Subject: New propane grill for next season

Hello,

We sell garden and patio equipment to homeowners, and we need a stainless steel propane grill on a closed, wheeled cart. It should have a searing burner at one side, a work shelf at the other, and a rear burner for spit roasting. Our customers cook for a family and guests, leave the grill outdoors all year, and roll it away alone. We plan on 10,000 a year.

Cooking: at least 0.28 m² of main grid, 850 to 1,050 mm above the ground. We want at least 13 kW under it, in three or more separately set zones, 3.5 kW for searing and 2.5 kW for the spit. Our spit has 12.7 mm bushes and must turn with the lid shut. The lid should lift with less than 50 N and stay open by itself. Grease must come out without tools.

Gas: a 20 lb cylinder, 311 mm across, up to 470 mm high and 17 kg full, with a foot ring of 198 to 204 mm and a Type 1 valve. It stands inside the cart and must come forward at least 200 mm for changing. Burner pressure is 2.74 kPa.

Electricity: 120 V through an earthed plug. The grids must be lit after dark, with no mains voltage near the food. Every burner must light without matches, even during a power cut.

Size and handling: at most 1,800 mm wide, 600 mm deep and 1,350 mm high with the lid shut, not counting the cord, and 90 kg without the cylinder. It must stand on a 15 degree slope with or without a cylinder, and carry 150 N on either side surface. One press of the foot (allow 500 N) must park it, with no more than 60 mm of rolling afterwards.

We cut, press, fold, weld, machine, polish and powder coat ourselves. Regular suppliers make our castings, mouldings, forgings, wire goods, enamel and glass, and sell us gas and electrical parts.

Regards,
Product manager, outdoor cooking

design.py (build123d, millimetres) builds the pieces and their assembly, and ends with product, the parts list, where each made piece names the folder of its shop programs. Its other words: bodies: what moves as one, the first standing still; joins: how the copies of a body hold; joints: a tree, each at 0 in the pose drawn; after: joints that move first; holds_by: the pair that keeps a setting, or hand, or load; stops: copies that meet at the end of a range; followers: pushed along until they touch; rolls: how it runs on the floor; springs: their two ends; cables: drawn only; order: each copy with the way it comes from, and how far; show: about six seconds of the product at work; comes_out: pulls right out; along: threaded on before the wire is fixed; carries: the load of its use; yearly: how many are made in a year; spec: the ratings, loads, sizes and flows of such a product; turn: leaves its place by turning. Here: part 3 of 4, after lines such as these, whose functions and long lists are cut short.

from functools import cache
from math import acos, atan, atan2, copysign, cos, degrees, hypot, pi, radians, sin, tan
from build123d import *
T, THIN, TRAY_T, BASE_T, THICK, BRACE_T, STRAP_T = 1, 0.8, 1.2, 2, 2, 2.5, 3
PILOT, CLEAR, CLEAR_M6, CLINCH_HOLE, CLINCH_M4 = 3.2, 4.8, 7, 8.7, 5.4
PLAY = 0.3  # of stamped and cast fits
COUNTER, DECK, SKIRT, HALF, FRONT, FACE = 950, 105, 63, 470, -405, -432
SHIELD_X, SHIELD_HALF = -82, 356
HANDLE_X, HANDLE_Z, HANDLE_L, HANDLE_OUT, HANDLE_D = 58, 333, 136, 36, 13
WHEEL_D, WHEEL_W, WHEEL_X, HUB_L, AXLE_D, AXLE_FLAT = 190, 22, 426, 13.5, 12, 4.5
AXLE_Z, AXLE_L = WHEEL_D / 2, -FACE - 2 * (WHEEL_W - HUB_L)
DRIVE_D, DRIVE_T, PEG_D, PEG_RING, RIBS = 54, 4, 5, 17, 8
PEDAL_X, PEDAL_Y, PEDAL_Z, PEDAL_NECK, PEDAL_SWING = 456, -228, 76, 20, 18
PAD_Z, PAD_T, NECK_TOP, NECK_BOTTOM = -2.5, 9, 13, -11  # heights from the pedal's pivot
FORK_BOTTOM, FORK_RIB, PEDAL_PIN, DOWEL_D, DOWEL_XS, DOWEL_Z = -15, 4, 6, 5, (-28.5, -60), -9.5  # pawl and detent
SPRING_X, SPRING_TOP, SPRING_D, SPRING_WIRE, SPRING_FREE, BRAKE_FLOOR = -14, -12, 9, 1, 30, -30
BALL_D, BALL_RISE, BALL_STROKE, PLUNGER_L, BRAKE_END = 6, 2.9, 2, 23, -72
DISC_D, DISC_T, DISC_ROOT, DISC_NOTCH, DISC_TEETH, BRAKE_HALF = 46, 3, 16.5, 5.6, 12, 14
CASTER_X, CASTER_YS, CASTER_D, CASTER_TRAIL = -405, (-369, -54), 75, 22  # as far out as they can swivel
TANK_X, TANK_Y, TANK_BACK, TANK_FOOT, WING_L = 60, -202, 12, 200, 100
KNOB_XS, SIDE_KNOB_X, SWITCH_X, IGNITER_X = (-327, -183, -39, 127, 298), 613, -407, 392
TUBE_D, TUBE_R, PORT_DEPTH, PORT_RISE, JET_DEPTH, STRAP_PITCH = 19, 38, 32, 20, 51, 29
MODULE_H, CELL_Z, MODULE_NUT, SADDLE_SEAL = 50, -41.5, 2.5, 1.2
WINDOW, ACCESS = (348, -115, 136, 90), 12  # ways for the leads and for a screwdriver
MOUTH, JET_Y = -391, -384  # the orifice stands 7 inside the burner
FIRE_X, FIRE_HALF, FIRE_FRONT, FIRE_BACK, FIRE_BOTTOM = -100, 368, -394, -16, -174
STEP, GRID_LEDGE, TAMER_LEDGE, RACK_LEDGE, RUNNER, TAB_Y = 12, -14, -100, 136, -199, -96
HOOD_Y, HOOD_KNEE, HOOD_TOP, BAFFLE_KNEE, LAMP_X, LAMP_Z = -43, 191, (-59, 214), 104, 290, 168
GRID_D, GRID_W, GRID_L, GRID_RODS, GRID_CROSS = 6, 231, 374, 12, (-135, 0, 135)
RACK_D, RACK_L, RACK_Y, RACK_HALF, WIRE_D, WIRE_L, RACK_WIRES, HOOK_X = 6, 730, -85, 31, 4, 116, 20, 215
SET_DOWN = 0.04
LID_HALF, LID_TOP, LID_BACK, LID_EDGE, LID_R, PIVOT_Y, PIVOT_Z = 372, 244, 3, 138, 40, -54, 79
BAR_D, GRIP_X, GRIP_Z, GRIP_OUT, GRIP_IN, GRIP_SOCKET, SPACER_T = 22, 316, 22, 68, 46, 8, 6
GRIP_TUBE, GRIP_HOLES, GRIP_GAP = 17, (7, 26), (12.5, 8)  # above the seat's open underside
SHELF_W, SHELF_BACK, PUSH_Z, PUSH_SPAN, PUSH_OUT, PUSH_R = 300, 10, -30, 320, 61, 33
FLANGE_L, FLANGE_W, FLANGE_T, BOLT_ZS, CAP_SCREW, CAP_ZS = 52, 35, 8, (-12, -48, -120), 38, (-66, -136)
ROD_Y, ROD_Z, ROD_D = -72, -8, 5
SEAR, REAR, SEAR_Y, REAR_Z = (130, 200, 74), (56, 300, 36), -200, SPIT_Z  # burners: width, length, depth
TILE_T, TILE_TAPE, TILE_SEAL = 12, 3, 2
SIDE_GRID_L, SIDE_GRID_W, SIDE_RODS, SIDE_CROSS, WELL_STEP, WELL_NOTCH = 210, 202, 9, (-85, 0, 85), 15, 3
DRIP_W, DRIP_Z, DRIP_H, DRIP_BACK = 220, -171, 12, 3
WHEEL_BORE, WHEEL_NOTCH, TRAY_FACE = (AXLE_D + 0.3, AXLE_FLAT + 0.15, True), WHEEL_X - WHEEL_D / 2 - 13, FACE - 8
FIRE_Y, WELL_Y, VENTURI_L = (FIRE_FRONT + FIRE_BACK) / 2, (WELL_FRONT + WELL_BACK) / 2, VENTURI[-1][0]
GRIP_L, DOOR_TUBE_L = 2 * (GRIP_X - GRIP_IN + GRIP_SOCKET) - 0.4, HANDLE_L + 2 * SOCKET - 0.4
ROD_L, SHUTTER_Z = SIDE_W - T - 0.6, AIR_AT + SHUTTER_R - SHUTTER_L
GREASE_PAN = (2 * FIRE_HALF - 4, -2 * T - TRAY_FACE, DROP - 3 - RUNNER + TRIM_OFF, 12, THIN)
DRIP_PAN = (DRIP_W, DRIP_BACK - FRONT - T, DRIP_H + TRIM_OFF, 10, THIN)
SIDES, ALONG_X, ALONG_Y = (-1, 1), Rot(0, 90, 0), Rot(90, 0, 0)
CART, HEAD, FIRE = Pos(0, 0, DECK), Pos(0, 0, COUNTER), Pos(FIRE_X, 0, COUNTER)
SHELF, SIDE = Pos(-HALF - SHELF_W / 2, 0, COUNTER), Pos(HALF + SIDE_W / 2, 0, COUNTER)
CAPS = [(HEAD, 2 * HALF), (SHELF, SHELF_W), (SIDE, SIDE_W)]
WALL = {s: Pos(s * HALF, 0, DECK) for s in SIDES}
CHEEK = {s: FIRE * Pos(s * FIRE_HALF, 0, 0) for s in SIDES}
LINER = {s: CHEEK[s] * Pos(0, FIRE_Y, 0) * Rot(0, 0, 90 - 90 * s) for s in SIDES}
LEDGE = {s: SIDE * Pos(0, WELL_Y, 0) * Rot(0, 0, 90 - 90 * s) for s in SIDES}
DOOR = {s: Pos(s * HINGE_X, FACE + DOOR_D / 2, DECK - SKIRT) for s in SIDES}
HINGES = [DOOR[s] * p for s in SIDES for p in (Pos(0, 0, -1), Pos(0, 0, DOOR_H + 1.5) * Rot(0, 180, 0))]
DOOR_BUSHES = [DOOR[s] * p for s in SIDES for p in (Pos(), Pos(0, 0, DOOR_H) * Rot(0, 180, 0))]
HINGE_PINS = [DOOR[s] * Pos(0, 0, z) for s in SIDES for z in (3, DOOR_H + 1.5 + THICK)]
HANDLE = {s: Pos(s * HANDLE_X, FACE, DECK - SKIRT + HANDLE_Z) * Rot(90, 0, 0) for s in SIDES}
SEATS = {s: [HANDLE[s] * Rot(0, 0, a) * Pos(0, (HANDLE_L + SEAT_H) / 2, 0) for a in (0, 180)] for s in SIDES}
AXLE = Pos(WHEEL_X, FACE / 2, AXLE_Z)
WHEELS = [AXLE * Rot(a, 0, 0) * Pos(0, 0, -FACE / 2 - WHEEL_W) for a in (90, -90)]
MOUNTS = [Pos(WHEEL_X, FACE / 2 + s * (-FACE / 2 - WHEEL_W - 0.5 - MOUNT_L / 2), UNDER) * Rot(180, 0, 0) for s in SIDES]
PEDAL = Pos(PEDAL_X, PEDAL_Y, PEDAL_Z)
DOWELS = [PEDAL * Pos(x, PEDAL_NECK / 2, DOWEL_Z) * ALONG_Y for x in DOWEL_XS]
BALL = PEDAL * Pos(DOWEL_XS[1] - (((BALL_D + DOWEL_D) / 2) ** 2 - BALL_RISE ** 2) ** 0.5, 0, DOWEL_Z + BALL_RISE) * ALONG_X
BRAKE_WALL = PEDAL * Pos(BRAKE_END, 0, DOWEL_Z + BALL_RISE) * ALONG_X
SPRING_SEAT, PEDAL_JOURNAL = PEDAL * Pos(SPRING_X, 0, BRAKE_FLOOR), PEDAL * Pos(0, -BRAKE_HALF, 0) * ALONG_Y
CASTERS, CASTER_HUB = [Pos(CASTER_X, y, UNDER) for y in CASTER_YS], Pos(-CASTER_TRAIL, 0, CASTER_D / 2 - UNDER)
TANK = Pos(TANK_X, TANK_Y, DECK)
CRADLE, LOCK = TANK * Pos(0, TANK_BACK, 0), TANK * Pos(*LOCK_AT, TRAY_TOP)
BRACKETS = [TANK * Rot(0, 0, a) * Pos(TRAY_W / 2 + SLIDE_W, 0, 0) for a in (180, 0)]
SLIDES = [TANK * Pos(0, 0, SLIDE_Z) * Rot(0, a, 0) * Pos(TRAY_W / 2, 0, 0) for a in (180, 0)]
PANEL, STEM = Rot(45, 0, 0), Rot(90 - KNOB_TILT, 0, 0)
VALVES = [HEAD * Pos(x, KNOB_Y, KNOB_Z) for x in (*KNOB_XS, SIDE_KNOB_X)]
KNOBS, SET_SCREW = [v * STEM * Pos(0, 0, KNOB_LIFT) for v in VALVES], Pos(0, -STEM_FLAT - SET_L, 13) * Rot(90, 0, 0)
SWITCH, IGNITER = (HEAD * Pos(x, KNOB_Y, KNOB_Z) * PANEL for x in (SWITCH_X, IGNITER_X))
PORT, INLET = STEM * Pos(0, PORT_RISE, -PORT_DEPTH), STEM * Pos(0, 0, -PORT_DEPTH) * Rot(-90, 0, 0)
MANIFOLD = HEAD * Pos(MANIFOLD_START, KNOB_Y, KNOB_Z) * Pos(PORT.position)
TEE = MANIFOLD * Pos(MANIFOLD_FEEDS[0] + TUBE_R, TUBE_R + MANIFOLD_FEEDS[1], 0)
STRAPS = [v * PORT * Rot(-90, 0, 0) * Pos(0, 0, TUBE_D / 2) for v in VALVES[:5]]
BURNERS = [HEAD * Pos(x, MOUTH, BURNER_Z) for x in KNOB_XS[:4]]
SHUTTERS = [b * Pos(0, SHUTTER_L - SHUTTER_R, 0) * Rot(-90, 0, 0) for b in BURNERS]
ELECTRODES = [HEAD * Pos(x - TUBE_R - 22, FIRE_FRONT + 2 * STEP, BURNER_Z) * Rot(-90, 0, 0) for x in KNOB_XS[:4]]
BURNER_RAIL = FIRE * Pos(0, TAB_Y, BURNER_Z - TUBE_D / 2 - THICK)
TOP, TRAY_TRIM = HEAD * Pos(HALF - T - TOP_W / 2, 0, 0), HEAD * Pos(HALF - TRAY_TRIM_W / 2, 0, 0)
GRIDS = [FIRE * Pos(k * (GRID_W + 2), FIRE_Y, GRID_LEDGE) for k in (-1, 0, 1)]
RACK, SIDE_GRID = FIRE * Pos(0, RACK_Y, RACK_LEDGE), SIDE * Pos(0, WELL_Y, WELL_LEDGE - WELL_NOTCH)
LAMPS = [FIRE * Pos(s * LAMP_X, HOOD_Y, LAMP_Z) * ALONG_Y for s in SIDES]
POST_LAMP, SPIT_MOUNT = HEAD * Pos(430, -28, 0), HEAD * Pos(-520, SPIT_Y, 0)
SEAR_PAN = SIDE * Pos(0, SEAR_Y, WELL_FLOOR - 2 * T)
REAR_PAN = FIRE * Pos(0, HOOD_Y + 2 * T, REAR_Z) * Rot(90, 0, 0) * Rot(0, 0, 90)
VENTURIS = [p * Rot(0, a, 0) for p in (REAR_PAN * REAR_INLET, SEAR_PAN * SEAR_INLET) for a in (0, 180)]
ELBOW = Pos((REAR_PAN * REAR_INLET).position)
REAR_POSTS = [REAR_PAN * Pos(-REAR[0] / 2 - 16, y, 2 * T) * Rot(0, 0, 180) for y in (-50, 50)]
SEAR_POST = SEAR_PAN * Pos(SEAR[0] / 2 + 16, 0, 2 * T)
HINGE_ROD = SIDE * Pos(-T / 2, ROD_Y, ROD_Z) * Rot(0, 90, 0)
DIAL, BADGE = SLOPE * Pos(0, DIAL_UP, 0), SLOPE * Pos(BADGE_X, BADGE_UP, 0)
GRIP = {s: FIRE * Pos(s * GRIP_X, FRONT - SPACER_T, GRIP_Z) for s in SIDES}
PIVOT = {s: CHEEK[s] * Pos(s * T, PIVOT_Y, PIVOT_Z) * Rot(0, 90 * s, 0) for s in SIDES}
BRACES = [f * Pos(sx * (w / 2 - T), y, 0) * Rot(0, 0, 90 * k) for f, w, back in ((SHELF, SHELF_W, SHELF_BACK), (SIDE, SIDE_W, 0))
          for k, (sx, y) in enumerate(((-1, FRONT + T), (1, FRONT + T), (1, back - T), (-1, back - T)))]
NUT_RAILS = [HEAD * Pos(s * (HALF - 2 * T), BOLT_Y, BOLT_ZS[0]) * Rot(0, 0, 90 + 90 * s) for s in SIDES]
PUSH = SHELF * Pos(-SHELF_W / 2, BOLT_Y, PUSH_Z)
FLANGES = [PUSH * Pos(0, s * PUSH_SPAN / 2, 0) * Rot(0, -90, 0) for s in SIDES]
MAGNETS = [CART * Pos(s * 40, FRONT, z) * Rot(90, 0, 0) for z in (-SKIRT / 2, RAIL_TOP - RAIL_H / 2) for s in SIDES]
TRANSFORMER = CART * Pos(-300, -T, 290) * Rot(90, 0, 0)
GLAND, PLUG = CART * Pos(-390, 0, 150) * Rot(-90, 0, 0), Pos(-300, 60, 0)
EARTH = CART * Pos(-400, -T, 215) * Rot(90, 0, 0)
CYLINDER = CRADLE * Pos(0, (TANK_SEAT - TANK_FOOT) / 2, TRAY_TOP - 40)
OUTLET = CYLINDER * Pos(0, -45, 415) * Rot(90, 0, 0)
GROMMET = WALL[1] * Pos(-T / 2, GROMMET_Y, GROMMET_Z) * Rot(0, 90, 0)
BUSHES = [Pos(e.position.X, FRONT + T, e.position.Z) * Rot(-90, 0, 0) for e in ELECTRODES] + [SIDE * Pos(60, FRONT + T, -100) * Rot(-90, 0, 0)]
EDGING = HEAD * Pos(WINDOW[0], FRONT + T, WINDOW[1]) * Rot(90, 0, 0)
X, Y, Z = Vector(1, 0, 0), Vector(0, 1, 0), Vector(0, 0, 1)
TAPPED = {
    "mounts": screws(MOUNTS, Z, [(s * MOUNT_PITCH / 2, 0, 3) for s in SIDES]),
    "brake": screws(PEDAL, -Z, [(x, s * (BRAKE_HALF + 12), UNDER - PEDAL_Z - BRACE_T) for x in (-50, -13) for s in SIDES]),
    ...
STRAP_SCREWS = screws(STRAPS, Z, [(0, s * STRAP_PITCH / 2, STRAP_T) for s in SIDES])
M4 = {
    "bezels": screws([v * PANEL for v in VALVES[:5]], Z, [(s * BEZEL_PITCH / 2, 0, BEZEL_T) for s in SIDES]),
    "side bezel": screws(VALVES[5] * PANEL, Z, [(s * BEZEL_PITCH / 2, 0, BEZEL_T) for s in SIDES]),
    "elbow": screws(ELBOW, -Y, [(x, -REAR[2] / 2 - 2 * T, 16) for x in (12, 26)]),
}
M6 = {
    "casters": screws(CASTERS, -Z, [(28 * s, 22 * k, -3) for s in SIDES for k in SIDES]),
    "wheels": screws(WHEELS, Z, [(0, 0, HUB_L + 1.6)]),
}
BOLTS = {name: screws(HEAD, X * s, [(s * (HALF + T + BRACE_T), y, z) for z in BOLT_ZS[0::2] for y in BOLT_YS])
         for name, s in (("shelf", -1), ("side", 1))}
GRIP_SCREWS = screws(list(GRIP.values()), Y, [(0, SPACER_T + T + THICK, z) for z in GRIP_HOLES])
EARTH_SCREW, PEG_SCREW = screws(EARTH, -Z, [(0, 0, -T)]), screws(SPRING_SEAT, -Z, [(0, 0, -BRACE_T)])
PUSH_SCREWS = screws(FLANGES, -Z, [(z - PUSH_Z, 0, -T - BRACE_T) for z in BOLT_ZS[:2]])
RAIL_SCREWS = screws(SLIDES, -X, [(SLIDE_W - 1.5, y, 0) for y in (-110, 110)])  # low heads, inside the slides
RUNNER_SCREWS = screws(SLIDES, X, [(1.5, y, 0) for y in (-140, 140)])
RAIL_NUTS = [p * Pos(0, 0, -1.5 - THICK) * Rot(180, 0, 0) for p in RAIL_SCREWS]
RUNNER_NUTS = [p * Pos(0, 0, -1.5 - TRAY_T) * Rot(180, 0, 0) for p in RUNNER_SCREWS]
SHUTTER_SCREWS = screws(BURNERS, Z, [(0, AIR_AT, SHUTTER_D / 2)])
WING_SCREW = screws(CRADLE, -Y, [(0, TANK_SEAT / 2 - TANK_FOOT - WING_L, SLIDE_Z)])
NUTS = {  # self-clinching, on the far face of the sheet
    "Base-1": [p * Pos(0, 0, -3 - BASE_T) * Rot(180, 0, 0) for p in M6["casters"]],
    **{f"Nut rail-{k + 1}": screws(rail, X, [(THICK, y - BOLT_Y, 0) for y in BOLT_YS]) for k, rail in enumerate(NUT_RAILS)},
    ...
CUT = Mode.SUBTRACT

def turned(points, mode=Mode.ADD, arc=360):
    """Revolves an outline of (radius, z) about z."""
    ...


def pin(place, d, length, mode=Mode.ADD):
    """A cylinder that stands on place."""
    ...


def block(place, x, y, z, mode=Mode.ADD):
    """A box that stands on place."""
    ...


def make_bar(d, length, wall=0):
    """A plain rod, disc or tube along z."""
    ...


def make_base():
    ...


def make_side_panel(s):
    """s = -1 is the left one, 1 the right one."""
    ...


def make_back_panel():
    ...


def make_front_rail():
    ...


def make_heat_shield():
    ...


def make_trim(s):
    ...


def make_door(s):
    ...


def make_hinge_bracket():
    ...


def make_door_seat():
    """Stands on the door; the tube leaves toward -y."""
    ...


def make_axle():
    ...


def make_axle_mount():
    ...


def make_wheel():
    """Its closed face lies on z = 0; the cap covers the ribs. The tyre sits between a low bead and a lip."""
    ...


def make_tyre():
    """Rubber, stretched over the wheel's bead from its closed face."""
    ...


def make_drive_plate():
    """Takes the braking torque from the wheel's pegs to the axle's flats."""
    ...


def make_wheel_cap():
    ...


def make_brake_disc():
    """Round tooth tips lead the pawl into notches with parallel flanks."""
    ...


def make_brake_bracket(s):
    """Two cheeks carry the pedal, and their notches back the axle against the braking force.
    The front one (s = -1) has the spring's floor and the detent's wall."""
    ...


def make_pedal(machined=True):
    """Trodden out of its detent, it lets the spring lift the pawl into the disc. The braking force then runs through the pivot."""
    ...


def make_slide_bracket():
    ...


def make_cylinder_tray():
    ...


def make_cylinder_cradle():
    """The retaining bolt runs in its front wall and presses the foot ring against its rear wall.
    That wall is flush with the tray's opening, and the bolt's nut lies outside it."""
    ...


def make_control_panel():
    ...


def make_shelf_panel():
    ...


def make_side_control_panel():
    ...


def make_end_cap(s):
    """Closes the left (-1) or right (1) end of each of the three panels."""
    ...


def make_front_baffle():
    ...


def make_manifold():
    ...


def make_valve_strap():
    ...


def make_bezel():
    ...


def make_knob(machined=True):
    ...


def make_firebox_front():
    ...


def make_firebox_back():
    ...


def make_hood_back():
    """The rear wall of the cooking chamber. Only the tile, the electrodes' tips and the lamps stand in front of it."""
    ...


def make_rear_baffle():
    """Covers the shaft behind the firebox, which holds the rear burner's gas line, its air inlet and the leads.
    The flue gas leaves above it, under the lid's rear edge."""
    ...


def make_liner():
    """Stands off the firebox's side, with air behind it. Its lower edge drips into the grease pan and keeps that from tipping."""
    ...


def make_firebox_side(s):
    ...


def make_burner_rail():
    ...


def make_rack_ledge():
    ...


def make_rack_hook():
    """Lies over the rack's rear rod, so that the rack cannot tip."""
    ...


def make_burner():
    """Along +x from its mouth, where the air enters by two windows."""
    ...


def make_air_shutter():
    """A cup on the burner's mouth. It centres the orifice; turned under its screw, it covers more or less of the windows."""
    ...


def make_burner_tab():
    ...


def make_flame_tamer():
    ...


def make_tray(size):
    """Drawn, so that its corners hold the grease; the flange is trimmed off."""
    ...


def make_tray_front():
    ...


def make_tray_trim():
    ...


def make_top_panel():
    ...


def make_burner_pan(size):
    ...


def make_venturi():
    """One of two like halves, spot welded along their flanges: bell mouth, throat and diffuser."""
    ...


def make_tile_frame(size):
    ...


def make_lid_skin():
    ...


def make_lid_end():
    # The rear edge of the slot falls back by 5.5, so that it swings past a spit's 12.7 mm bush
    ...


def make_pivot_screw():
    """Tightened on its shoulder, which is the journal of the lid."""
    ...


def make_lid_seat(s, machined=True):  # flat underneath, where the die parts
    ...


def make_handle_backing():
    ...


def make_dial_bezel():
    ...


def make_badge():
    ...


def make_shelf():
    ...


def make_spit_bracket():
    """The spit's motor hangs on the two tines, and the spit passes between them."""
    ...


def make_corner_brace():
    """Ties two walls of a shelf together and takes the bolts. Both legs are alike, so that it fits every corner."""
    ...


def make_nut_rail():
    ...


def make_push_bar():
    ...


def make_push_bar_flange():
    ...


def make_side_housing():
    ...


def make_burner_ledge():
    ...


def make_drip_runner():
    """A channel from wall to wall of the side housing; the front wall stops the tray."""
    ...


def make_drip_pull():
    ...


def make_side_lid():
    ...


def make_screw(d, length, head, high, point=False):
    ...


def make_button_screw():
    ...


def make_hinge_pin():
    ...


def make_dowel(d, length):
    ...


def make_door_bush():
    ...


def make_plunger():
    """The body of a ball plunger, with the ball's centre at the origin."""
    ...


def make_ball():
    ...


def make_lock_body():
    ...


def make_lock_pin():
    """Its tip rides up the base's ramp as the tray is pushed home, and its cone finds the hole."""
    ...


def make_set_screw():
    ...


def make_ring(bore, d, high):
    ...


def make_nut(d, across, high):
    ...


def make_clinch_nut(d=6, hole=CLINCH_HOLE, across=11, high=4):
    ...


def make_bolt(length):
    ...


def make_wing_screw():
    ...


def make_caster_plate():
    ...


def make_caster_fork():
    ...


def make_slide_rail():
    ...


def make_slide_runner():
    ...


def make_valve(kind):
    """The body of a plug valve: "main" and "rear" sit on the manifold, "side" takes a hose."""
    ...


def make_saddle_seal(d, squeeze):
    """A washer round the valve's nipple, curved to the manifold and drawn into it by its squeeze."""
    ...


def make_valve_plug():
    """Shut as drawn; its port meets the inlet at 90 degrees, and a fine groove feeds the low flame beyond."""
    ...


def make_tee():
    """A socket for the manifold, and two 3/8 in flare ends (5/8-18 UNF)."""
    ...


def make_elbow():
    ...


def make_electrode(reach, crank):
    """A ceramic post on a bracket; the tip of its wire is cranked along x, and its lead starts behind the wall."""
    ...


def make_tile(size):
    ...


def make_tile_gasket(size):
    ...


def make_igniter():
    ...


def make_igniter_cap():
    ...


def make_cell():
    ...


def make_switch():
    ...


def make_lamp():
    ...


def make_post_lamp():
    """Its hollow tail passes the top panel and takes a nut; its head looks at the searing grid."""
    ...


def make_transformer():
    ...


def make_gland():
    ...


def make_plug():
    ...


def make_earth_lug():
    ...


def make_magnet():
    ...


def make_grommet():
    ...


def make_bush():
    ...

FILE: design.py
@cache
def make_edging():
    with BuildPart() as edging:
        for z, high, lap in ((-1.5, 1.5, 4), (0, T, 0), (T, 1.5, 4)):
            with BuildSketch(Plane.XY.offset(z)):
                RectangleRounded(WINDOW[2] + 2 * lap, WINDOW[3] + 2 * lap, 10 + lap)
                RectangleRounded(WINDOW[2] - 4, WINDOW[3] - 4, 8, mode=CUT)
            extrude(amount=high)
    return edging.part


@cache
def make_thermometer():
    with BuildPart() as thermometer:
        turned([(0, -45), (2, -45), (2, -12), (4, -12), (4, 5), (16, 5), (16, 10, 1.5), (13, 10), (13, 8.5), (3, 8.5), (3, 9.5), (0, 9.5)])
        block(Pos(0, 5, 8.5), 1.2, 12, 0.6)
    return thermometer.part

@cache
def make_cylinder():
    foot = TANK_FOOT / 2
    with BuildPart() as cylinder:
        turned([(0, 20), (foot - 3, 38), (foot - 3, 0), (foot, 0), (foot, 40), (155.5, 40, 45), (155.5, 370, 85), (14, 370), (14, 445),
                (30, 445), (30, 455), (0, 455)])
        turned([(62, 365), (65, 365), (65, 464), (62, 464)], arc=180)  # collar
        pin(CYLINDER.inverse() * OUTLET * Pos(0, 0, -40), 33.3, 40)  # Type 1 outlet, 1-5/16 Acme
    return cylinder.part


@cache
def make_regulator():
    with BuildPart() as regulator:
        turned([(0, 0), (16.65, 0), (16.65, -18), (24, -18, 3), (24, 14, 5), (8, 14), (8, 40), (0, 40)])
        pin(Pos(0, -14, 66) * Rot(-90, 0, 0), 64, 28)
        pin(Pos(0, 0, 66) * Rot(0, 90, 0), 14, 48)
    return regulator.part


def spread(count, span):
    return [span * (k / (count - 1) - 0.5) for k in range(count)]


def flat(table):
    return [p for row in table.values() for p in row]


if __name__ == "__main__":
    assembly = Compound(children=[
        CART * make_base(),  # Base-1
        WALL[-1] * make_side_panel(-1),  # Left panel-1
        WALL[1] * make_side_panel(1),  # Right panel-1
        CART * make_back_panel(),  # Back panel-1
        CART * make_front_rail(),  # Front rail-1
        CART * Pos(SHIELD_X, 0, 0) * make_heat_shield(),  # Heat shield-1
        WALL[-1] * make_trim(-1),  # Left trim-1
        WALL[1] * make_trim(1),  # Right trim-1
        DOOR[-1] * make_door(-1),  # Left door-1
        DOOR[1] * make_door(1),  # Right door-1
        *[p * make_hinge_bracket() for p in HINGES],  # Hinge bracket
        *[p * make_hinge_pin() for p in HINGE_PINS],  # Hinge pin
        *[p * make_door_bush() for p in DOOR_BUSHES],  # Door bush
        *[p * make_door_seat() for s in SIDES for p in SEATS[s]],  # Door handle seat
        *[HANDLE[s] * Pos(0, 0, HANDLE_OUT) * ALONG_Y * make_bar(HANDLE_D, DOOR_TUBE_L, 1) for s in SIDES],  # Door handle tube
        *[p * make_magnet() for p in MAGNETS],  # Door magnet
        AXLE * make_axle(),  # Axle-1
        *[p * make_axle_mount() for p in MOUNTS],  # Axle mount
        *[p * make_wheel() for p in WHEELS],  # Wheel
        *[p * make_tyre() for p in WHEELS],  # Tyre
        *[p * Pos(0, 0, HUB_L - DRIVE_T) * make_drive_plate() for p in WHEELS],  # Drive plate
        *[p * make_wheel_cap() for p in WHEELS],  # Wheel cap
        *[p * Pos(0, 0, HUB_L) * make_ring(6.4, 18, 1.6) for p in WHEELS],  # Wheel washer
        Pos(WHEEL_X, PEDAL_Y, AXLE_Z) * ALONG_Y * Rot(0, 0, 90) * make_brake_disc(),  # Brake disc-1
        PEDAL * make_brake_bracket(-1),  # Brake bracket-1
        PEDAL * make_brake_bracket(1),  # Brake cheek-1
        PEDAL * Pos(0, 0, PAD_Z) * make_pedal(),  # Brake pedal-1
        *[p * make_dowel(DOWEL_D, PEDAL_NECK) for p in DOWELS],  # Brake dowel
        PEDAL * Pos(0, BRAKE_HALF + 1, 0) * ALONG_Y * make_dowel(PEDAL_PIN, 2 * BRAKE_HALF + 2),  # Pedal pin-1
        PEG_SCREW[0] * make_screw(3, 10, 5.6, 2.4),  # Spring peg-1
        SPRING_SEAT * make_nut(3, 5.5, 2.4),  # Spring peg nut-1
        SPRING_SEAT * make_ring(SPRING_D - 2 * SPRING_WIRE, SPRING_D, SPRING_TOP - BRAKE_FLOOR),  # Brake spring-1
        BALL * make_plunger(),  # Brake detent-1
        BALL * make_ball(),  # Brake detent ball-1
        *[BRAKE_WALL * Pos(0, 0, z) * Rot(0, 0, 90) * make_nut(10, 16, 5) for z in (0, -BRACE_T - 5)],  # Detent nut
        *[p * make_caster_plate() for p in CASTERS],  # Caster plate
        *[p * make_caster_fork() for p in CASTERS],  # Caster fork
        *[p * CASTER_HUB * ALONG_Y * make_bar(CASTER_D, 25, CASTER_D / 2 - 4.1) for p in CASTERS],  # Caster wheel
        *[p * make_slide_bracket() for p in BRACKETS],  # Slide bracket
        *[p * make_slide_rail() for p in SLIDES],  # Slide rail
        *[p * make_slide_runner() for p in SLIDES],  # Slide runner
        TANK * make_cylinder_tray(),  # Cylinder tray-1
        CRADLE * make_cylinder_cradle(),  # Cylinder cradle-1
        LOCK * make_lock_body(),  # Tray lock-1
        LOCK * make_lock_pin(),  # Tray lock pin-1
        LOCK * Pos(0, 0, -TRAY_T - 6) * make_nut(12, 18, 6),  # Tray lock nut-1
        *[p * make_button_screw() for p in RAIL_SCREWS + RUNNER_SCREWS],  # Slide screw
        *[p * make_clinch_nut(4, CLINCH_M4, 7.9, 2) for p in RAIL_NUTS + RUNNER_NUTS],  # Slide nut
        WING_SCREW[0] * make_wing_screw(),  # Retaining bolt-1
        CYLINDER * make_cylinder(),  # Cylinder-1
        OUTLET * make_regulator(),  # Regulator-1
        GROMMET * make_grommet(),  # Grommet-1
        TRANSFORMER * make_transformer(),  # Transformer-1
        GLAND * make_gland(),  # Cord gland-1
        GLAND * Pos(0, 0, -T - 5) * make_nut(16, 22, 5),  # Gland nut-1
        EARTH_SCREW[0] * make_screw(4, 8, 8, 3.1),  # Earth screw-1
        EARTH * make_ring(4.3, 8, 0.5),  # Earth lock washer-1
        EARTH * Pos(0, 0, 0.5) * make_earth_lug(),  # Earth lug-1
        EARTH * Pos(0, 0, 1.3) * make_nut(4, 7, 3.2),  # Earth nut-1
        PLUG * make_plug(),  # Mains plug-1
        HEAD * make_front_baffle(),  # Front baffle-1
        *[p * make_bush() for p in BUSHES],  # Lead grommet
        EDGING * make_edging(),  # Window edging-1
        HEAD * make_control_panel(),  # Control panel-1
        *[f * Pos(-w / 2, 0, 0) * make_end_cap(-1) for f, w in CAPS],  # Left end cap
        *[f * Pos(w / 2, 0, 0) * make_end_cap(1) for f, w in CAPS],  # Right end cap
        MANIFOLD * make_manifold(),  # Manifold-1
        MANIFOLD * Pos(-THICK / 2, 0, 0) * ALONG_X * make_bar(TUBE_D, THICK),  # Manifold cap-1
        *[p * make_saddle_seal(11, PLAY) for p in VALVES[:5]],  # Valve gasket
        TEE * make_tee(),  # Gas tee-1
        *[p * make_valve("main") for p in VALVES[:4]],  # Main valve
        *[p * STEM * make_valve_plug() for p in VALVES[:4]],  # Main valve plug
        VALVES[4] * make_valve("rear"),  # Rear valve-1
        VALVES[4] * STEM * make_valve_plug(),  # Rear valve plug-1
        VALVES[5] * make_valve("side"),  # Side valve-1
        VALVES[5] * STEM * make_valve_plug(),  # Side valve plug-1
        *[p * make_valve_strap() for p in STRAPS],  # Valve strap
        *[p * PANEL * make_bezel() for p in VALVES],  # Bezel
        *[p * make_knob() for p in KNOBS],  # Knob
        *[p * SET_SCREW * make_set_screw() for p in KNOBS],  # Set screw
        SWITCH * Rot(0, 0, 90) * make_switch(),  # Light switch-1
        IGNITER * make_igniter(),  # Ignition module-1
        IGNITER * Pos(0, 0, CELL_Z - 5) * make_ring(6.6, 8, 5),  # Battery spring-1
        IGNITER * Pos(0, 0, CELL_Z) * make_cell(),  # Battery-1
        IGNITER * make_ring(18, 22, MODULE_NUT),  # Module nut-1
        IGNITER * Pos(0, 0, MODULE_NUT) * make_igniter_cap(),  # Battery cap-1
        FIRE * make_firebox_front(),  # Firebox front-1
        FIRE * make_firebox_back(),  # Firebox back-1
        FIRE * make_hood_back(),  # Hood back-1
        FIRE * make_rear_baffle(),  # Rear baffle-1
        *[LINER[s] * make_liner() for s in SIDES],  # Firebox liner
        *[FIRE * Pos(s * HOOK_X, HOOD_Y, RACK_LEDGE + RACK_D + 1) * make_rack_hook() for s in SIDES],  # Rack hook
        CHEEK[-1] * make_firebox_side(-1),  # Left firebox side-1
        CHEEK[1] * make_firebox_side(1),  # Right firebox side-1
        BURNER_RAIL * make_burner_rail(),  # Burner rail-1
        *[CHEEK[s] * Pos(0, RACK_Y, RACK_LEDGE) * Rot(0, 0, 90 - 90 * s) * make_rack_ledge() for s in SIDES],  # Rack ledge
        *[p * Rot(0, 0, 90) * make_burner() for p in BURNERS],  # Burner
        *[p * Pos(0, TAB_Y - MOUTH, -TUBE_D / 2) * make_burner_tab() for p in BURNERS],  # Burner tab
        *[p * make_air_shutter() for p in SHUTTERS],  # Air shutter
        *[p * make_screw(2.9, 4.5, 5.6, 2.4, True) for p in SHUTTER_SCREWS],  # Shutter screw
        *[p * make_electrode(75, 8.5) for p in ELECTRODES],  # Main electrode
        *[FIRE * Pos(x - FIRE_X, FIRE_Y, TAMER_LEDGE) * make_flame_tamer() for x in KNOB_XS[:4]],  # Flame tamer
        *[g * Pos(x, 0, GRID_D / 2) * ALONG_Y * make_bar(GRID_D, GRID_L) for g in GRIDS for x in spread(GRID_RODS, GRID_W - 18)],  # Grid rod
        *[g * Pos(0, y, SET_DOWN - GRID_D / 2) * ALONG_X * make_bar(GRID_D, GRID_W) for g in GRIDS for y in GRID_CROSS],  # Grid cross rod

        *[RACK * Pos(0, s * RACK_HALF, RACK_D / 2) * ALONG_X * make_bar(RACK_D, RACK_L) for s in SIDES],  # Rack rod
        *[RACK * Pos(x, -19, RACK_D + WIRE_D / 2 - SET_DOWN) * ALONG_Y * make_bar(WIRE_D, WIRE_L) for x in spread(RACK_WIRES, RACK_L - 50)],  # Rack wire
        *[p * make_lamp() for p in LAMPS],  # Lamp
        POST_LAMP * make_post_lamp(),  # Post lamp-1
        POST_LAMP * Pos(0, 0, -T - 4) * make_nut(10, 14, 4),  # Post lamp nut-1
        REAR_PAN * make_burner_pan(REAR),  # Rear burner pan-1
        REAR_PAN * make_tile_gasket(REAR),  # Rear tile gasket-1
        REAR_PAN * Pos(0, 0, TILE_SEAL) * make_tile(REAR),  # Rear tile-1
        REAR_PAN * make_tile_frame(REAR),  # Rear tile frame-1
        SEAR_PAN * make_burner_pan(SEAR),  # Sear burner pan-1
        SEAR_PAN * make_tile_gasket(SEAR),  # Sear tile gasket-1
        SEAR_PAN * Pos(0, 0, TILE_SEAL) * make_tile(SEAR),  # Sear tile-1
        SEAR_PAN * make_tile_frame(SEAR),  # Sear tile frame-1
        *[p * make_venturi() for p in VENTURIS],  # Venturi
        ELBOW * make_elbow(),  # Rear orifice elbow-1
        *[p * make_electrode(18, -26) for p in (REAR_POSTS[0], SEAR_POST)],  # Infrared electrode
        REAR_POSTS[1] * make_electrode(22, -30),  # Thermocouple-1

        FIRE * Pos(0, TRAY_FACE + GREASE_PAN[1] / 2, RUNNER + GREASE_PAN[2]) * make_tray(GREASE_PAN),  # Grease pan-1
        FIRE * make_tray_front(),  # Grease tray front-1
        TRAY_TRIM * make_tray_trim(),  # Grease tray trim-1
        TOP * make_top_panel(),  # Top panel-1
        FIRE * make_lid_skin(),  # Lid skin-1
        *[FIRE * Pos(s * (LID_HALF - T / 2), 0, 0) * make_lid_end() for s in SIDES],  # Lid end
        *[p * make_pivot_screw() for p in PIVOT.values()],  # Pivot screw
        *[PIVOT[s] * Pos(0, 0, LID_HALF - FIRE_HALF - 2 * T - 1.6) * make_ring(8.4, 16, 1.6) for s in SIDES],  # Pivot washer
        *[PIVOT[s] * Pos(0, 0, -T - 5) * make_nut(6, 11, 5) for s in SIDES],  # Pivot nut
        GRIP[-1] * make_lid_seat(-1),  # Left lid handle seat-1
        GRIP[1] * make_lid_seat(1),  # Right lid handle seat-1
        *[GRIP[s] * Pos(0, SPACER_T, z) * ALONG_Y * make_ring(4.5, 14, SPACER_T) for s in SIDES for z in GRIP_HOLES],  # Handle insulator
        *[GRIP[s] * make_handle_backing() for s in SIDES],  # Handle backing
        FIRE * Pos(0, FRONT - SPACER_T - GRIP_OUT, GRIP_Z + GRIP_TUBE) * ALONG_X * make_bar(BAR_D, GRIP_L, 1),  # Lid handle tube-1
        DIAL * make_dial_bezel(),  # Thermometer bezel-1
        DIAL * make_thermometer(),  # Thermometer-1
        DIAL * Pos(0, 0, -T - 6.8) * make_nut(8, 13, 6.8),  # Thermometer nut-1
        BADGE * make_badge(),  # Badge-1
        SHELF * make_shelf(),  # Shelf-1
        SPIT_MOUNT * make_spit_bracket(),  # Spit bracket-1
        *[p * make_corner_brace() for p in BRACES],  # Corner brace
        *[p * make_nut_rail() for p in NUT_RAILS],  # Nut rail
        SHELF * make_shelf_panel(),  # Shelf panel-1
        PUSH * Pos(-FLANGE_T, PUSH_SPAN / 2, 0) * Rot(0, 0, 180) * make_push_bar(),  # Push bar-1
        *[p * make_push_bar_flange() for p in FLANGES],  # Push bar flange
        SIDE * make_side_housing(),  # Side housing-1
        SIDE * make_side_control_panel(),  # Side control panel-1
        *[LEDGE[s] * make_burner_ledge() for s in SIDES],  # Burner ledge
        SIDE * make_side_lid(),  # Side lid-1
        HINGE_ROD * make_bar(ROD_D, ROD_L),  # Hinge rod-1
        *[SIDE_GRID * Pos(0, y, ROD_D / 2) * ALONG_X * make_bar(ROD_D, SIDE_GRID_W) for y in SIDE_CROSS],  # Side grid cross rod
        *[SIDE_GRID * Pos(x, 0, 1.5 * ROD_D - SET_DOWN) * ALONG_Y * make_bar(ROD_D, SIDE_GRID_L) for x in spread(SIDE_RODS, 170)],  # Side grid rod
        *[SIDE * Pos(0, FRONT / 2, 0) * Rot(0, 0, a) * make_drip_runner() for a in (180, 0)],  # Drip runner
        SIDE * Pos(0, DRIP_BACK - DRIP_PAN[1] / 2, DRIP_Z + DRIP_PAN[2]) * make_tray(DRIP_PAN),  # Drip tray-1
        SIDE * make_drip_pull(),  # Drip tray pull-1
        *[p * make_screw(4.2, 9.5, 8, 3.5, True) for p in flat(TAPPED)],  # Tapping screw
        *[p * make_screw(4, 8, 8, 3.1) for p in flat(M4)],  # Screw M4
        *[p * make_screw(4, 12, 8, 3.1) for p in STRAP_SCREWS],  # Strap screw
        *[p * make_screw(4, 16, 8, 3.1) for p in GRIP_SCREWS],  # Handle screw
        *[p * make_bolt(10) for p in PUSH_SCREWS],  # Push bar bolt
        *[p * make_bolt(12) for p in flat(BOLTS)],  # Shelf bolt
        *[p * make_screw(6, 12, 12, 4.6) for p in flat(M6)],  # Screw M6
        *[p * make_clinch_nut() for p in flat(NUTS)],  # Clinch nut
    ])


def copies(name, count=1, first=1):
    return [f"{name}-{first + k}" for k in range(count)]


def named(name, table):
    """The copies' names for each row of a table of places."""
    rows = list(table.values())
    return {key: copies(name, len(row), 1 + sum(map(len, rows[:k]))) for k, (key, row) in enumerate(table.items())}


def put(names, *moves):
    """A step of assembly; the moves lead from the place outward."""
    names = [names] if isinstance(names, str) else names
    if len(moves) == 1:
        return {"put": names, "from": list(moves[0].normalized()), "travel": moves[0].length}
    return {"put": names, "path": [list(m) for m in moves]} if moves else {"put": names}


def out(place, travel=25):
    return Plane(place).z_dir * travel


def drive(names, places, travel=20, then=()):
    """Steps for screws or nuts, one for each way that they look."""
    ways = {}
    for name, place in zip(names, places):
        ways.setdefault(tuple(round(v, 4) + 0 for v in out(place, 1)), []).append(name)
    return [put(group, Vector(way) * travel, *then) for way, group in ways.items()]


def fix(*keys, then=()):
    return [step for key in keys for step in drive(NAMES[key], {**TAPPED, **M4, **M6, **BOLTS, **NUTS}[key], then=then)]


def group(name, *steps):
    return {"group": name, "steps": list(steps)}


def hinge(name, at, axis, low=None, high=None, **more):
    return {"name": name, "type": "hinge", "on": "frame", "moves": name, "at": list(at.position), "axis": list(axis),
            **({} if low is None else {"range": [low, high]}), **more}


def cable(d, finish, *points, bend=10, first="frame"):
    """A hose or lead that runs straight from point to point and rounds each corner; it starts on the body first."""
    points, through = [Vector(p) for p in points], []
    for k, (a, b) in enumerate(zip(points, points[1:])):
        way, ease = (b - a).normalized(), min(bend, 0.45 * (b - a).length)
        through += [[first if k == 0 else "frame", list(a + way * ease * (k > 0)), list(way)],
                    ["frame", list(b - way * ease * (k < len(points) - 2)), list(way)]]
    return {"d": d, "finish": finish, "through": through}


def at(frame, *point):
    return (frame * Pos(*point)).position


NAMES = {**named("Tapping screw", TAPPED), **named("Screw M4", M4), **named("Screw M6", M6), **named("Shelf bolt", BOLTS), **named("Clinch nut", NUTS)}
PLUGS = copies("Main valve plug", 4) + ["Rear valve plug-1", "Side valve plug-1"]
BODIES = copies("Main valve", 4) + ["Rear valve-1", "Side valve-1"]
GRID_PARTS = [(copies("Grid rod", GRID_RODS, 1 + k * GRID_RODS), copies("Grid cross rod", 3, 1 + 3 * k)) for k in range(3)]
RACK_PARTS = (copies("Rack wire", RACK_WIRES), copies("Rack rod", 2))
SIDE_GRID_PARTS = (copies("Side grid rod", SIDE_RODS), copies("Side grid cross rod", 3))
FEEDS = {1: at(TEE, 0, -20, 0), 5: at(TEE, 0, -20, 0), 6: at(VALVES[5] * INLET, 25, 0, 13)}  # by knob; 2 to 4 are like 1
FASCIAS = ["Control panel-1", "Shelf panel-1", "Side control panel-1"]
DOORS, DOORS_OPEN = {"left": "Left door-1", "right": "Right door-1"}, {"left door": 100, "right door": 100}
STEM_WAY, PANEL_WAY, STRAP_WAY, SET_WAY = (out(p, 1) for p in (STEM, PANEL, STRAPS[0], STEM * SET_SCREW))

SS304, SS430, GALVANISED = "stainless steel 304", "stainless steel 430", "galvanised steel DX51D"
S235, S355, A380 = "mild steel S235", "structural steel S355", "aluminium A380"
MADE = {
    (SS430, "stainless steel"): [
        "Base", "Left panel", "Right panel", "Back panel", "Front rail", "Left trim", "Right trim", "Left door", "Right door", "Hinge bracket",
        "Front baffle", "Control panel", "Shelf panel", "Side control panel", "Left end cap", "Right end cap", "Top panel", "Shelf",
        "Grease pan", "Grease tray front", "Grease tray trim", "Drip tray", "Drip tray pull", "Valve strap", "Corner brace", "Rear baffle",
        "Spit bracket"],
    (SS304, "stainless steel"): [
        "Firebox front", "Firebox back", "Hood back", "Left firebox side", "Right firebox side", "Burner rail", "Rack ledge", "Burner", "Burner tab",
        "Flame tamer", "Grid rod", "Grid cross rod", "Rack rod", "Rack wire", "Rear burner pan", "Rear tile frame", "Sear burner pan",
        "Sear tile frame", "Venturi", "Lid skin", "Lid end", "Pivot screw", "Lid handle tube", "Door handle tube", "Badge", "Push bar",
        "Push bar flange", "Side housing", "Burner ledge", "Side lid", "Hinge rod", "Side grid rod", "Side grid cross rod", "Nut rail",
        "Handle backing", "Firebox liner", "Rack hook", "Air shutter", "Drip runner", "Brake spring"],
    (GALVANISED, "zinc steel"): ["Heat shield", "Brake bracket", "Brake cheek", "Slide bracket", "Cylinder tray", "Cylinder cradle"],
    (S235, "zinc steel"): ["Manifold", "Manifold cap"],
    (S355, "zinc steel"): ["Axle", "Brake disc", "Drive plate"],
    ("zinc", "chrome"): ["Door handle seat", "Bezel", "Knob", "Brake pedal"],
    (A380, "chrome"): ["Left lid handle seat", "Right lid handle seat", "Thermometer bezel"],
    ("PP", "black plastic"): ["Wheel"],
    ("PP", "light grey plastic"): ["Wheel cap"],
    ("PA6-GF30", "black plastic"): ["Axle mount"],
}
STANDARD = {
    SS304: {
        "Screw M4": "ISO7045 M4x8", "Strap screw": "ISO7045 M4x12", "Handle screw": "ISO7045 M4x16", "Slide screw": "ISO7380 M4x8",
        "Screw M6": "ISO7045 M6x12", "Shelf bolt": "ISO4017 M6x12", "Push bar bolt": "ISO4017 M6x10", "Set screw": "ISO4026 M4x12",
        "Earth screw": "ISO7045 M4x8", "Earth nut": "ISO4032 M4", "Thermometer nut": "ISO4032 M8", "Pivot washer": "ISO7089 M8",
        "Detent nut": "ISO4035 M10", "Tray lock nut": "ISO4035 M12", "Spring peg": "ISO7045 M3x10", "Spring peg nut": "ISO4032 M3"},
    "stainless steel 420": {  # harder than the sheet
        "Tapping screw": "TAPPING 4.2x9.5", "Shutter screw": "TAPPING 2.9x4.5", "Clinch nut": "CLINCH M6", "Slide nut": "CLINCH M4",
        "Brake dowel": "ISO2338 5x20", "Pedal pin": "ISO2338 6x30"},
}


def bought(name, finish, material, grams, *threads, **more):
    return {"bought": name, "finish": finish, "material": material, "grams": grams, "threads": list(threads), **more}


def thread(d, pitch, place, z0, z1, male=False):
    return {"male": male, "d": d, "pitch": pitch, "from": list(at(place, 0, 0, z0)), "to": list(at(place, 0, 0, z1))}


def valve(name, body, straps):
    seats = [thread(4, 0.7, VALVES[0].inverse() * p, -2.5, -8.5) for p in M4["bezels"][:2]]
    seats += [thread(4, 0.7, VALVES[0].inverse() * p, -3.5, -15) for p in STRAP_SCREWS[:straps]]
    return {body: bought(name, "brass", "brass", 110, *seats), f"{body} plug": bought(name, "brass", "brass", 25)}


pieces = {name: {"folder": name.lower().replace(" ", "_"), "material": material, "finish": finish} for (material, finish), names in MADE.items() for name in names}
pieces |= {name: {"bought": size, "material": material} for material, sizes in STANDARD.items() for name, size in sizes.items()}
pieces |= {
    **valve("push-to-turn propane plug valve with saddle, ignition switch and 1.05 mm orifice", "Main valve", 2),
    **valve("push-to-turn propane safety valve with saddle, ignition switch and thermocouple magnet", "Rear valve", 2),
    **valve("push-to-turn propane plug valve with hose coupling, ignition switch and 1.15 mm orifice", "Side valve", 0),
    "Door bush": bought("flanged snap bush 5 x 7 for 0.8 mm sheet", "black plastic", "PTFE", 0.3),
    "Hinge pin": bought("clevis pin ISO 2341 A 5 x 14", "stainless steel", SS304, 3),
    "Brake detent": bought("stainless ball plunger M10 x 23, 40 to 60 N", "stainless steel", SS304, 8, thread(10, 1.5, Pos(), 0, 1 - PLUNGER_L, True)),
    "Brake detent ball": bought("stainless ball plunger M10 x 23, 40 to 60 N", "stainless steel", "stainless steel 420", 1),
    "Tray lock": bought("spring index plunger M12 x 45, pin 6, stroke 8, 10 N", "stainless steel", SS304, 35, thread(12, 1.75, Pos(), 0, -45, True)),
    "Tray lock pin": bought("spring index plunger M12 x 45, pin 6, stroke 8, 10 N", "stainless steel", SS304, 25),
    "Handle insulator": bought("steatite spacer 4.5 x 14 x 6, 1000 C", "white", "ceramic", 2),
    "Battery": {"bought": "CELL AA"},
    "Light switch": {"bought": "SWITCH rocker"},
    "Cord gland": {"bought": "GLAND M16"},
    "Gland nut": bought("gland lock nut M16 x 1.5", "black plastic", "PA6", 1, thread(16, 1.5, Pos(), 0, 5)),
    "Wheel washer": bought("wide washer 6.4 x 18 x 1.6", "stainless steel", SS304, 3),
    "Retaining bolt": bought("wing screw M6 x 100", "stainless steel", SS304, 26, thread(6, 1, Pos(), 0, -WING_L, True)),
    "Pivot nut": bought("hexagon weld nut M6", "stainless steel", SS304, 3, thread(6, 1, Pos(), 0, 5)),
    "Door magnet": bought("aluminium-cased ferrite magnetic door catch 30 N", "aluminium", "aluminium", 35),
    "Tyre": bought("moulded rubber tyre 190 x 18.5 for a 181 mm rim", "black rubber", "rubber EPDM", 53),
    "Caster plate": bought("swivel plate caster 75 mm with rubber tread, 60 kg", "zinc steel", "steel", 110),
    "Caster fork": bought("swivel plate caster 75 mm with rubber tread, 60 kg", "zinc steel", "steel", 90),
    "Caster wheel": bought("swivel plate caster 75 mm with rubber tread, 60 kg", "black rubber", "PP", 80),
    "Slide rail": bought("ball-bearing slide 350 mm with hold-in detent and lever lock when open, 45 kg", "zinc steel", "steel", 190),
    "Slide runner": bought("ball-bearing slide 350 mm with hold-in detent and lever lock when open, 45 kg", "zinc steel", "steel", 150),
    "Cylinder": bought("20 lb propane cylinder with Type 1 valve", "white paint", "steel", 17000, thread(33.3, 5.08, CYLINDER.inverse() * OUTLET, 0, -18, True)),
    "Regulator": bought("propane regulator 2.74 kPa, 26 kW, with Type 1 nut and hose", "zinc", "zinc", 350, thread(33.3, 5.08, Pos(), 0, -18)),
    "Gas tee": bought("brass tee, 19 mm socket and two 3/8 in flare ends", "brass", "brass", 120),
    "Rear orifice elbow": bought("brass orifice elbow 0.95 mm", "brass", "brass", 60, *[thread(4, 0.7, ELBOW.inverse() * p, -T, -12) for p in M4["elbow"]]),
    "Valve gasket": bought("saddle gasket 11 x 5.7 x 1.5", "black rubber", "rubber FKM", 0.2),
    "Window edging": bought("edge protector for 1 mm sheet, 435 long", "black rubber", "silicone", 12),
    "Module nut": bought("ring nut M18 x 1.5", "black plastic", "PBT-GF30", 0.5, thread(18, 1.5, Pos(), 0, MODULE_NUT)),
    "Rear tile gasket": bought("ceramic fibre sealing tape 5.5 x 3, 700 long", "white", "ceramic felt", 2),
    "Sear tile gasket": bought("ceramic fibre sealing tape 5.5 x 3, 650 long", "white", "ceramic felt", 2),
    "Grommet": bought("hose grommet for a 28 mm hole", "black rubber", "rubber EPDM", 6),
    "Lead grommet": bought("grommet for a 12 mm hole", "black rubber", "silicone", 1),
    "Battery spring": bought("battery contact spring 8 mm, 9 mm free", "nickel", "spring steel", 0.3),
    "Transformer": bought("weatherproof class II transformer 120 V to 12 V 36 W with primary fuse and thermal fuse", "black plastic", "PC V0", 750),
    "Mains plug": bought("three-pole earthed mains plug NEMA 5-15 on its cord", "black plastic", "PVC", 30),
    "Earth lock washer": bought("toothed lock washer M4", "stainless steel", SS304, 0.15),
    "Earth lug": bought("crimp ring terminal M4", "tin", "copper", 1),
    "Lamp": bought("oven lamp 12 V 10 W halogen, aluminium housing with glass", "clear", "aluminium", 60),
    "Post lamp": bought("rain-tight oven lamp 12 V 10 W halogen with glass, 300 C, on a 190 mm hollow post", "stainless steel", SS304, 150,
                        thread(10, 1, Pos(), 0, -14, True)),
    "Post lamp nut": bought("lamp nut M10 x 1", "stainless steel", SS304, 3, thread(10, 1, Pos(), 0, 4)),
    "Ignition module": bought("spark module 1.5 V with six outlets and battery cap", "black plastic", "PBT-GF30", 60,
                              thread(18, 1.5, Pos(), 0, 8 + MODULE_NUT, True)),
    "Battery cap": bought("spark module 1.5 V with six outlets and battery cap", "black plastic", "PBT-GF30", 5, thread(18, 1.5, Pos(), 0, 8)),
    "Main electrode": bought("ceramic spark electrode 75 mm with bracket", "white", "ceramic", 12),
    "Infrared electrode": bought("ceramic spark electrode 18 mm with bracket", "white", "ceramic", 6),
    "Thermocouple": bought("flame thermocouple with bracket", "copper", "copper", 4),
    "Rear tile": bought("perforated ceramic burner tile 58 x 302 x 12", "#d8c8a8", "ceramic", 170),
    "Sear tile": bought("perforated ceramic burner tile 132 x 202 x 12", "#d8c8a8", "ceramic", 260),

    "Thermometer": bought("bimetal lid thermometer 32 mm, 400 C", "stainless steel", SS304, 25, thread(8, 1.25, Pos(), 0, -12, True)),
}

welds = [  # spot welds on laps and wire crossings, TIG on butts and corners
    *[(wall, side) for wall in ("Firebox front-1", "Firebox back-1", "Hood back-1", "Burner rail-1") for side in ("Left firebox side-1", "Right firebox side-1")],
    ("Hood back-1", "Firebox back-1"), ("Rack ledge-1", "Left firebox side-1"), ("Rack ledge-2", "Right firebox side-1"),
    *[(f"{end} end cap-{k + 1}", panel) for k, panel in enumerate(FASCIAS) for end in ("Left", "Right")],
    *[(rod, cross) for rods, crosses in (*GRID_PARTS, RACK_PARTS, SIDE_GRID_PARTS) for rod in rods for cross in crosses],
    *zip(copies("Burner tab", 4), copies("Burner", 4)),
    *[(name, "Lid skin-1") for name in (*copies("Lid end", 2), *copies("Handle backing", 2), "Badge-1")],
    *[(name, "Push bar-1") for name in copies("Push bar flange", 2)],
    *[(name, "Shelf-1") for name in copies("Corner brace", 4)],
    *[(name, "Side housing-1") for name in copies("Burner ledge", 2) + copies("Drip runner", 2) + copies("Corner brace", 4, 5)],
    *zip(copies("Nut rail", 2), ("Left firebox side-1", "Top panel-1")),
    *zip(copies("Pivot nut", 2), ("Left firebox side-1", "Right firebox side-1")), *zip(copies("Pivot washer", 2), copies("Lid end", 2)),
    *[(liner, wall) for liner in copies("Firebox liner", 2) for wall in ("Firebox front-1", "Firebox back-1")],
    *[(name, "Hood back-1") for name in copies("Rack hook", 2)], ("Manifold cap-1", "Manifold-1"), ("Cylinder cradle-1", "Cylinder tray-1"),
    ("Venturi-1", "Venturi-2"), ("Venturi-3", "Venturi-4"), *zip(copies("Venturi", 4), 2 * ["Rear burner pan-1"] + 2 * ["Sear burner pan-1"]),
    ("Grease tray front-1", "Grease pan-1"), ("Drip tray pull-1", "Drip tray-1"), ("Brake disc-1", "Axle-1"),
]
joins = [
    *[[*pair, "weld"] for pair in welds],
    ["Gas tee-1", "Manifold-1", "solder"],  # silver brazed by torch
    # Clinched: the nuts have no interference, but the press makes the sheet flow into their undercut
    *[[nut, sheet, "press"] for sheet in NUTS for nut in NAMES[sheet]],
    *[[nut, sheet, "press"] for nut, sheet in zip(copies("Slide nut", 8), 2 * ["Slide bracket-1"] + 2 * ["Slide bracket-2"] + 4 * ["Cylinder tray-1"])],
    *[[dowel, "Brake pedal-1", "press"] for dowel in ("Pedal pin-1", *copies("Brake dowel", 2))],
    *[[f"Door bush-{2 * k + n}", door, "snap"] for k, door in enumerate(DOORS.values()) for n in (1, 2)],
    *[[f"Hinge pin-{k}", seat, "rests"] for k, seat in enumerate(("Door bush-1", "Hinge bracket-2", "Door bush-3", "Hinge bracket-4"), 1)],
    ["Cylinder-1", "Cylinder tray-1", "rests"],
    *[[cap, wheel, "snap"] for cap, wheel in zip(copies("Wheel cap", 2), copies("Wheel", 2))],
    *[[tyre, wheel, "snap"] for tyre, wheel in zip(copies("Tyre", 2), copies("Wheel", 2))],
    ["Light switch-1", "Control panel-1", "snap"],
    *[[name, wall, "rests"] for name in copies("Flame tamer", 4) + copies("Grid rod", 3 * GRID_RODS) for wall in ("Firebox front-1", "Firebox back-1")],
    *[[rod, ledge, "rests"] for rod in RACK_PARTS[1] for ledge in copies("Rack ledge", 2)],
    *[[rod, ledge, "rests"] for rod in SIDE_GRID_PARTS[1] for ledge in copies("Burner ledge", 2)],
]


def welded_grid(name, parts):
    return group(name, put(parts[1]), put(parts[0], Z * 20))


def capped(k):
    return [put(FASCIAS[k]), put(f"Left end cap-{k + 1}", -X * 40), put(f"Right end cap-{k + 1}", X * 40)]


def braced(first):
    return [put(f"Corner brace-{k + 1}", at(BRACES[k], 15, 15, 0) - BRACES[k].position, -Z * 200) for k in range(first, first + 4)]

def door(k, side):
    seats, tube = copies("Door handle seat", 2, 1 + 2 * k), f"Door handle tube-{k + 1}"
    return [group(f"{side} handle", put(tube), put(seats[0], Z * 20), put(seats[1], -Z * 20)),
            group(f"{side} door", put(DOORS[side]), put(f"Door bush-{2 * k + 1}", -Z * 20), put(f"Door bush-{2 * k + 2}", Z * 20),
                  put(f"@{side} handle", -Y * 30), *fix(f"{side} handle")),
            put(f"@{side} door", -Y * 120), put(f"Hinge pin-{2 * k + 1}", Z * 20, X * -40 * SIDES[k], Y * 13, Z * 850), put(f"Hinge pin-{2 * k + 2}", Z * 20)]


def slide(k):
    """A slide is screwed to its bracket, and later to the tray, through the holes in its other member."""
    way, first = X * SIDES[k], 1 + 2 * k
    return group(f"slide {k + 1}", put(f"Slide bracket-{k + 1}"), put(copies("Slide nut", 2, first), way * 20),
                 put([f"Slide rail-{k + 1}", f"Slide runner-{k + 1}"], -way * 30), put(copies("Slide screw", 2, first), -way * 30))


def infrared(name, first, face, inlet):
    return [group(f"{name} venturi", put(f"Venturi-{first}"), put(f"Venturi-{first + 1}", face * 20)),
            group(f"{name} burner", put(f"{name.title()} burner pan-1"), put(f"@{name} venturi", inlet * 30),
                  *[put(f"{name.title()} tile{part}-1", face * 30) for part in (" gasket", "", " frame")])]


# The axle and the manifold are zinc plated after they are welded and brazed. Hoses and leads go in with the pieces that they end on.
# Wheel screws, set screws and the lid's pivot screws go in with thread locker
order = [
    group("axle", put("Axle-1"), put("Brake disc-1", -Y * 220), put("Axle mount-1", -Y * 60), put("Axle mount-2", Y * 60)),
    group("pedal", put("Brake pedal-1"), put(copies("Brake dowel", 2), -Y * 30)),
    *[group(f"wheel {k}", put(f"Wheel-{k}"), put(f"Tyre-{k}", -out(wheel))) for k, wheel in enumerate(WHEELS, 1)],
    group("brake bracket", put("Brake bracket-1"), put("Spring peg-1", -Z * 20), put("Spring peg nut-1", Z * 70), put("Brake spring-1", Z * 70)),
    group("base", put("Base-1"), *fix("Base-1"), put(copies("Door magnet", 2), -Y * 20), *fix("magnets"),
          *[put([f"Caster {part}-{k}" for part in ("plate", "fork", "wheel")], -Z * 80) for k in (1, 2)],
          *[put(NAMES["casters"][k::2], -Z * 20, Y * 2 * s, -Z * 90) for k, s in enumerate(SIDES)],
          put("@axle", -Z * 120), *fix("mounts"), put("@pedal", X * 100), put("@brake bracket", -Z * 80), put("Pedal pin-1", Y * 40, -Z * 60),
          put("Brake cheek-1", Y * 10, -Z * 60), *fix("brake"), put("Detent nut-1", -Y * 30, -Z * 60),
          put(["Brake detent-1", "Brake detent ball-1"], -X * 30, -Z * 60), put("Detent nut-2", -X * 30, -Z * 60),
          *[put(name, out(wheel, 40)) for k, wheel in enumerate(WHEELS, 1) for name in (f"@wheel {k}", f"Drive plate-{k}", f"Wheel washer-{k}")],
          *fix("wheels"),
          *[put(f"Wheel cap-{k + 1}", out(wheel, 40)) for k, wheel in enumerate(WHEELS)]),
    put("@base"),
    group("cradle", put("Cylinder cradle-1"), *fix("Cylinder cradle-1")), slide(0), slide(1),
    group("tray", put("Cylinder tray-1"), *drive(copies("Slide nut", 4, 5), RUNNER_NUTS, then=[-Z * 40]), put("@cradle", -Z * 60),
          put("@slide 1", -X * 30), put("@slide 2", X * 30), *drive(copies("Slide screw", 4, 5), RUNNER_SCREWS, 50),
          put(["Tray lock-1", "Tray lock pin-1"], Z * 70), put("Tray lock nut-1", -Z * 70), put("Retaining bolt-1", -Y * 110)),
    put("@tray", Z * 80), *fix("brackets"),
    group("right panel", put("Right panel-1"), *fix("Right panel-1"), put("Grommet-1", X * 20)),
    put("Left panel-1", Z * 150), put("@right panel", Z * 150), *fix("sides"),
    group("back panel", put("Back panel-1"), put("Transformer-1", -Y * 30), *fix("transformer"), put("Cord gland-1", Y * 30), put("Gland nut-1", -Y * 30),
          put("Earth screw-1", Y * 30), *[put(f"Earth {name}-1", -Y * 30) for name in ("lock washer", "lug", "nut")]),
    put("@back panel", Y * 90), *fix("back", "back foot"), put("Mains plug-1", Y * 50),
    put("Heat shield-1", -Y * 450), *fix("shield back"),
    group("front rail", put("Front rail-1"), put(copies("Door magnet", 2, 3), -Y * 20), *fix("upper magnets")),
    put("@front rail", -Y * 80), *fix("rail", "shield front"),
    put(["Left trim-1", "Right trim-1"], -Y * 80),
    put(copies("Hinge bracket", 4), -Y * 60), *fix("hinges", "trims"),
    put("Cylinder-1", Z * 45, -Y * 450), put("Regulator-1", -Y * 250),  # the user fits these last, with the tray pulled out
    *door(0, "left"), *door(1, "right"),
    put("Front baffle-1", -Y * 60), put([*copies("Lead grommet", 4), "Window edging-1"], Y * 20),
    group("manifold", put("Manifold-1"), put("Manifold cap-1", -X * 20), put("Gas tee-1", Y * 30), put(copies("Valve gasket", 5), -STRAP_WAY * 20),
          *[put([body, plug], -STRAP_WAY * 40) for body, plug in zip(BODIES[:5], PLUGS)],
          put(copies("Valve strap", 5), STRAP_WAY * 20), *drive(copies("Strap screw", 10), STRAP_SCREWS)),
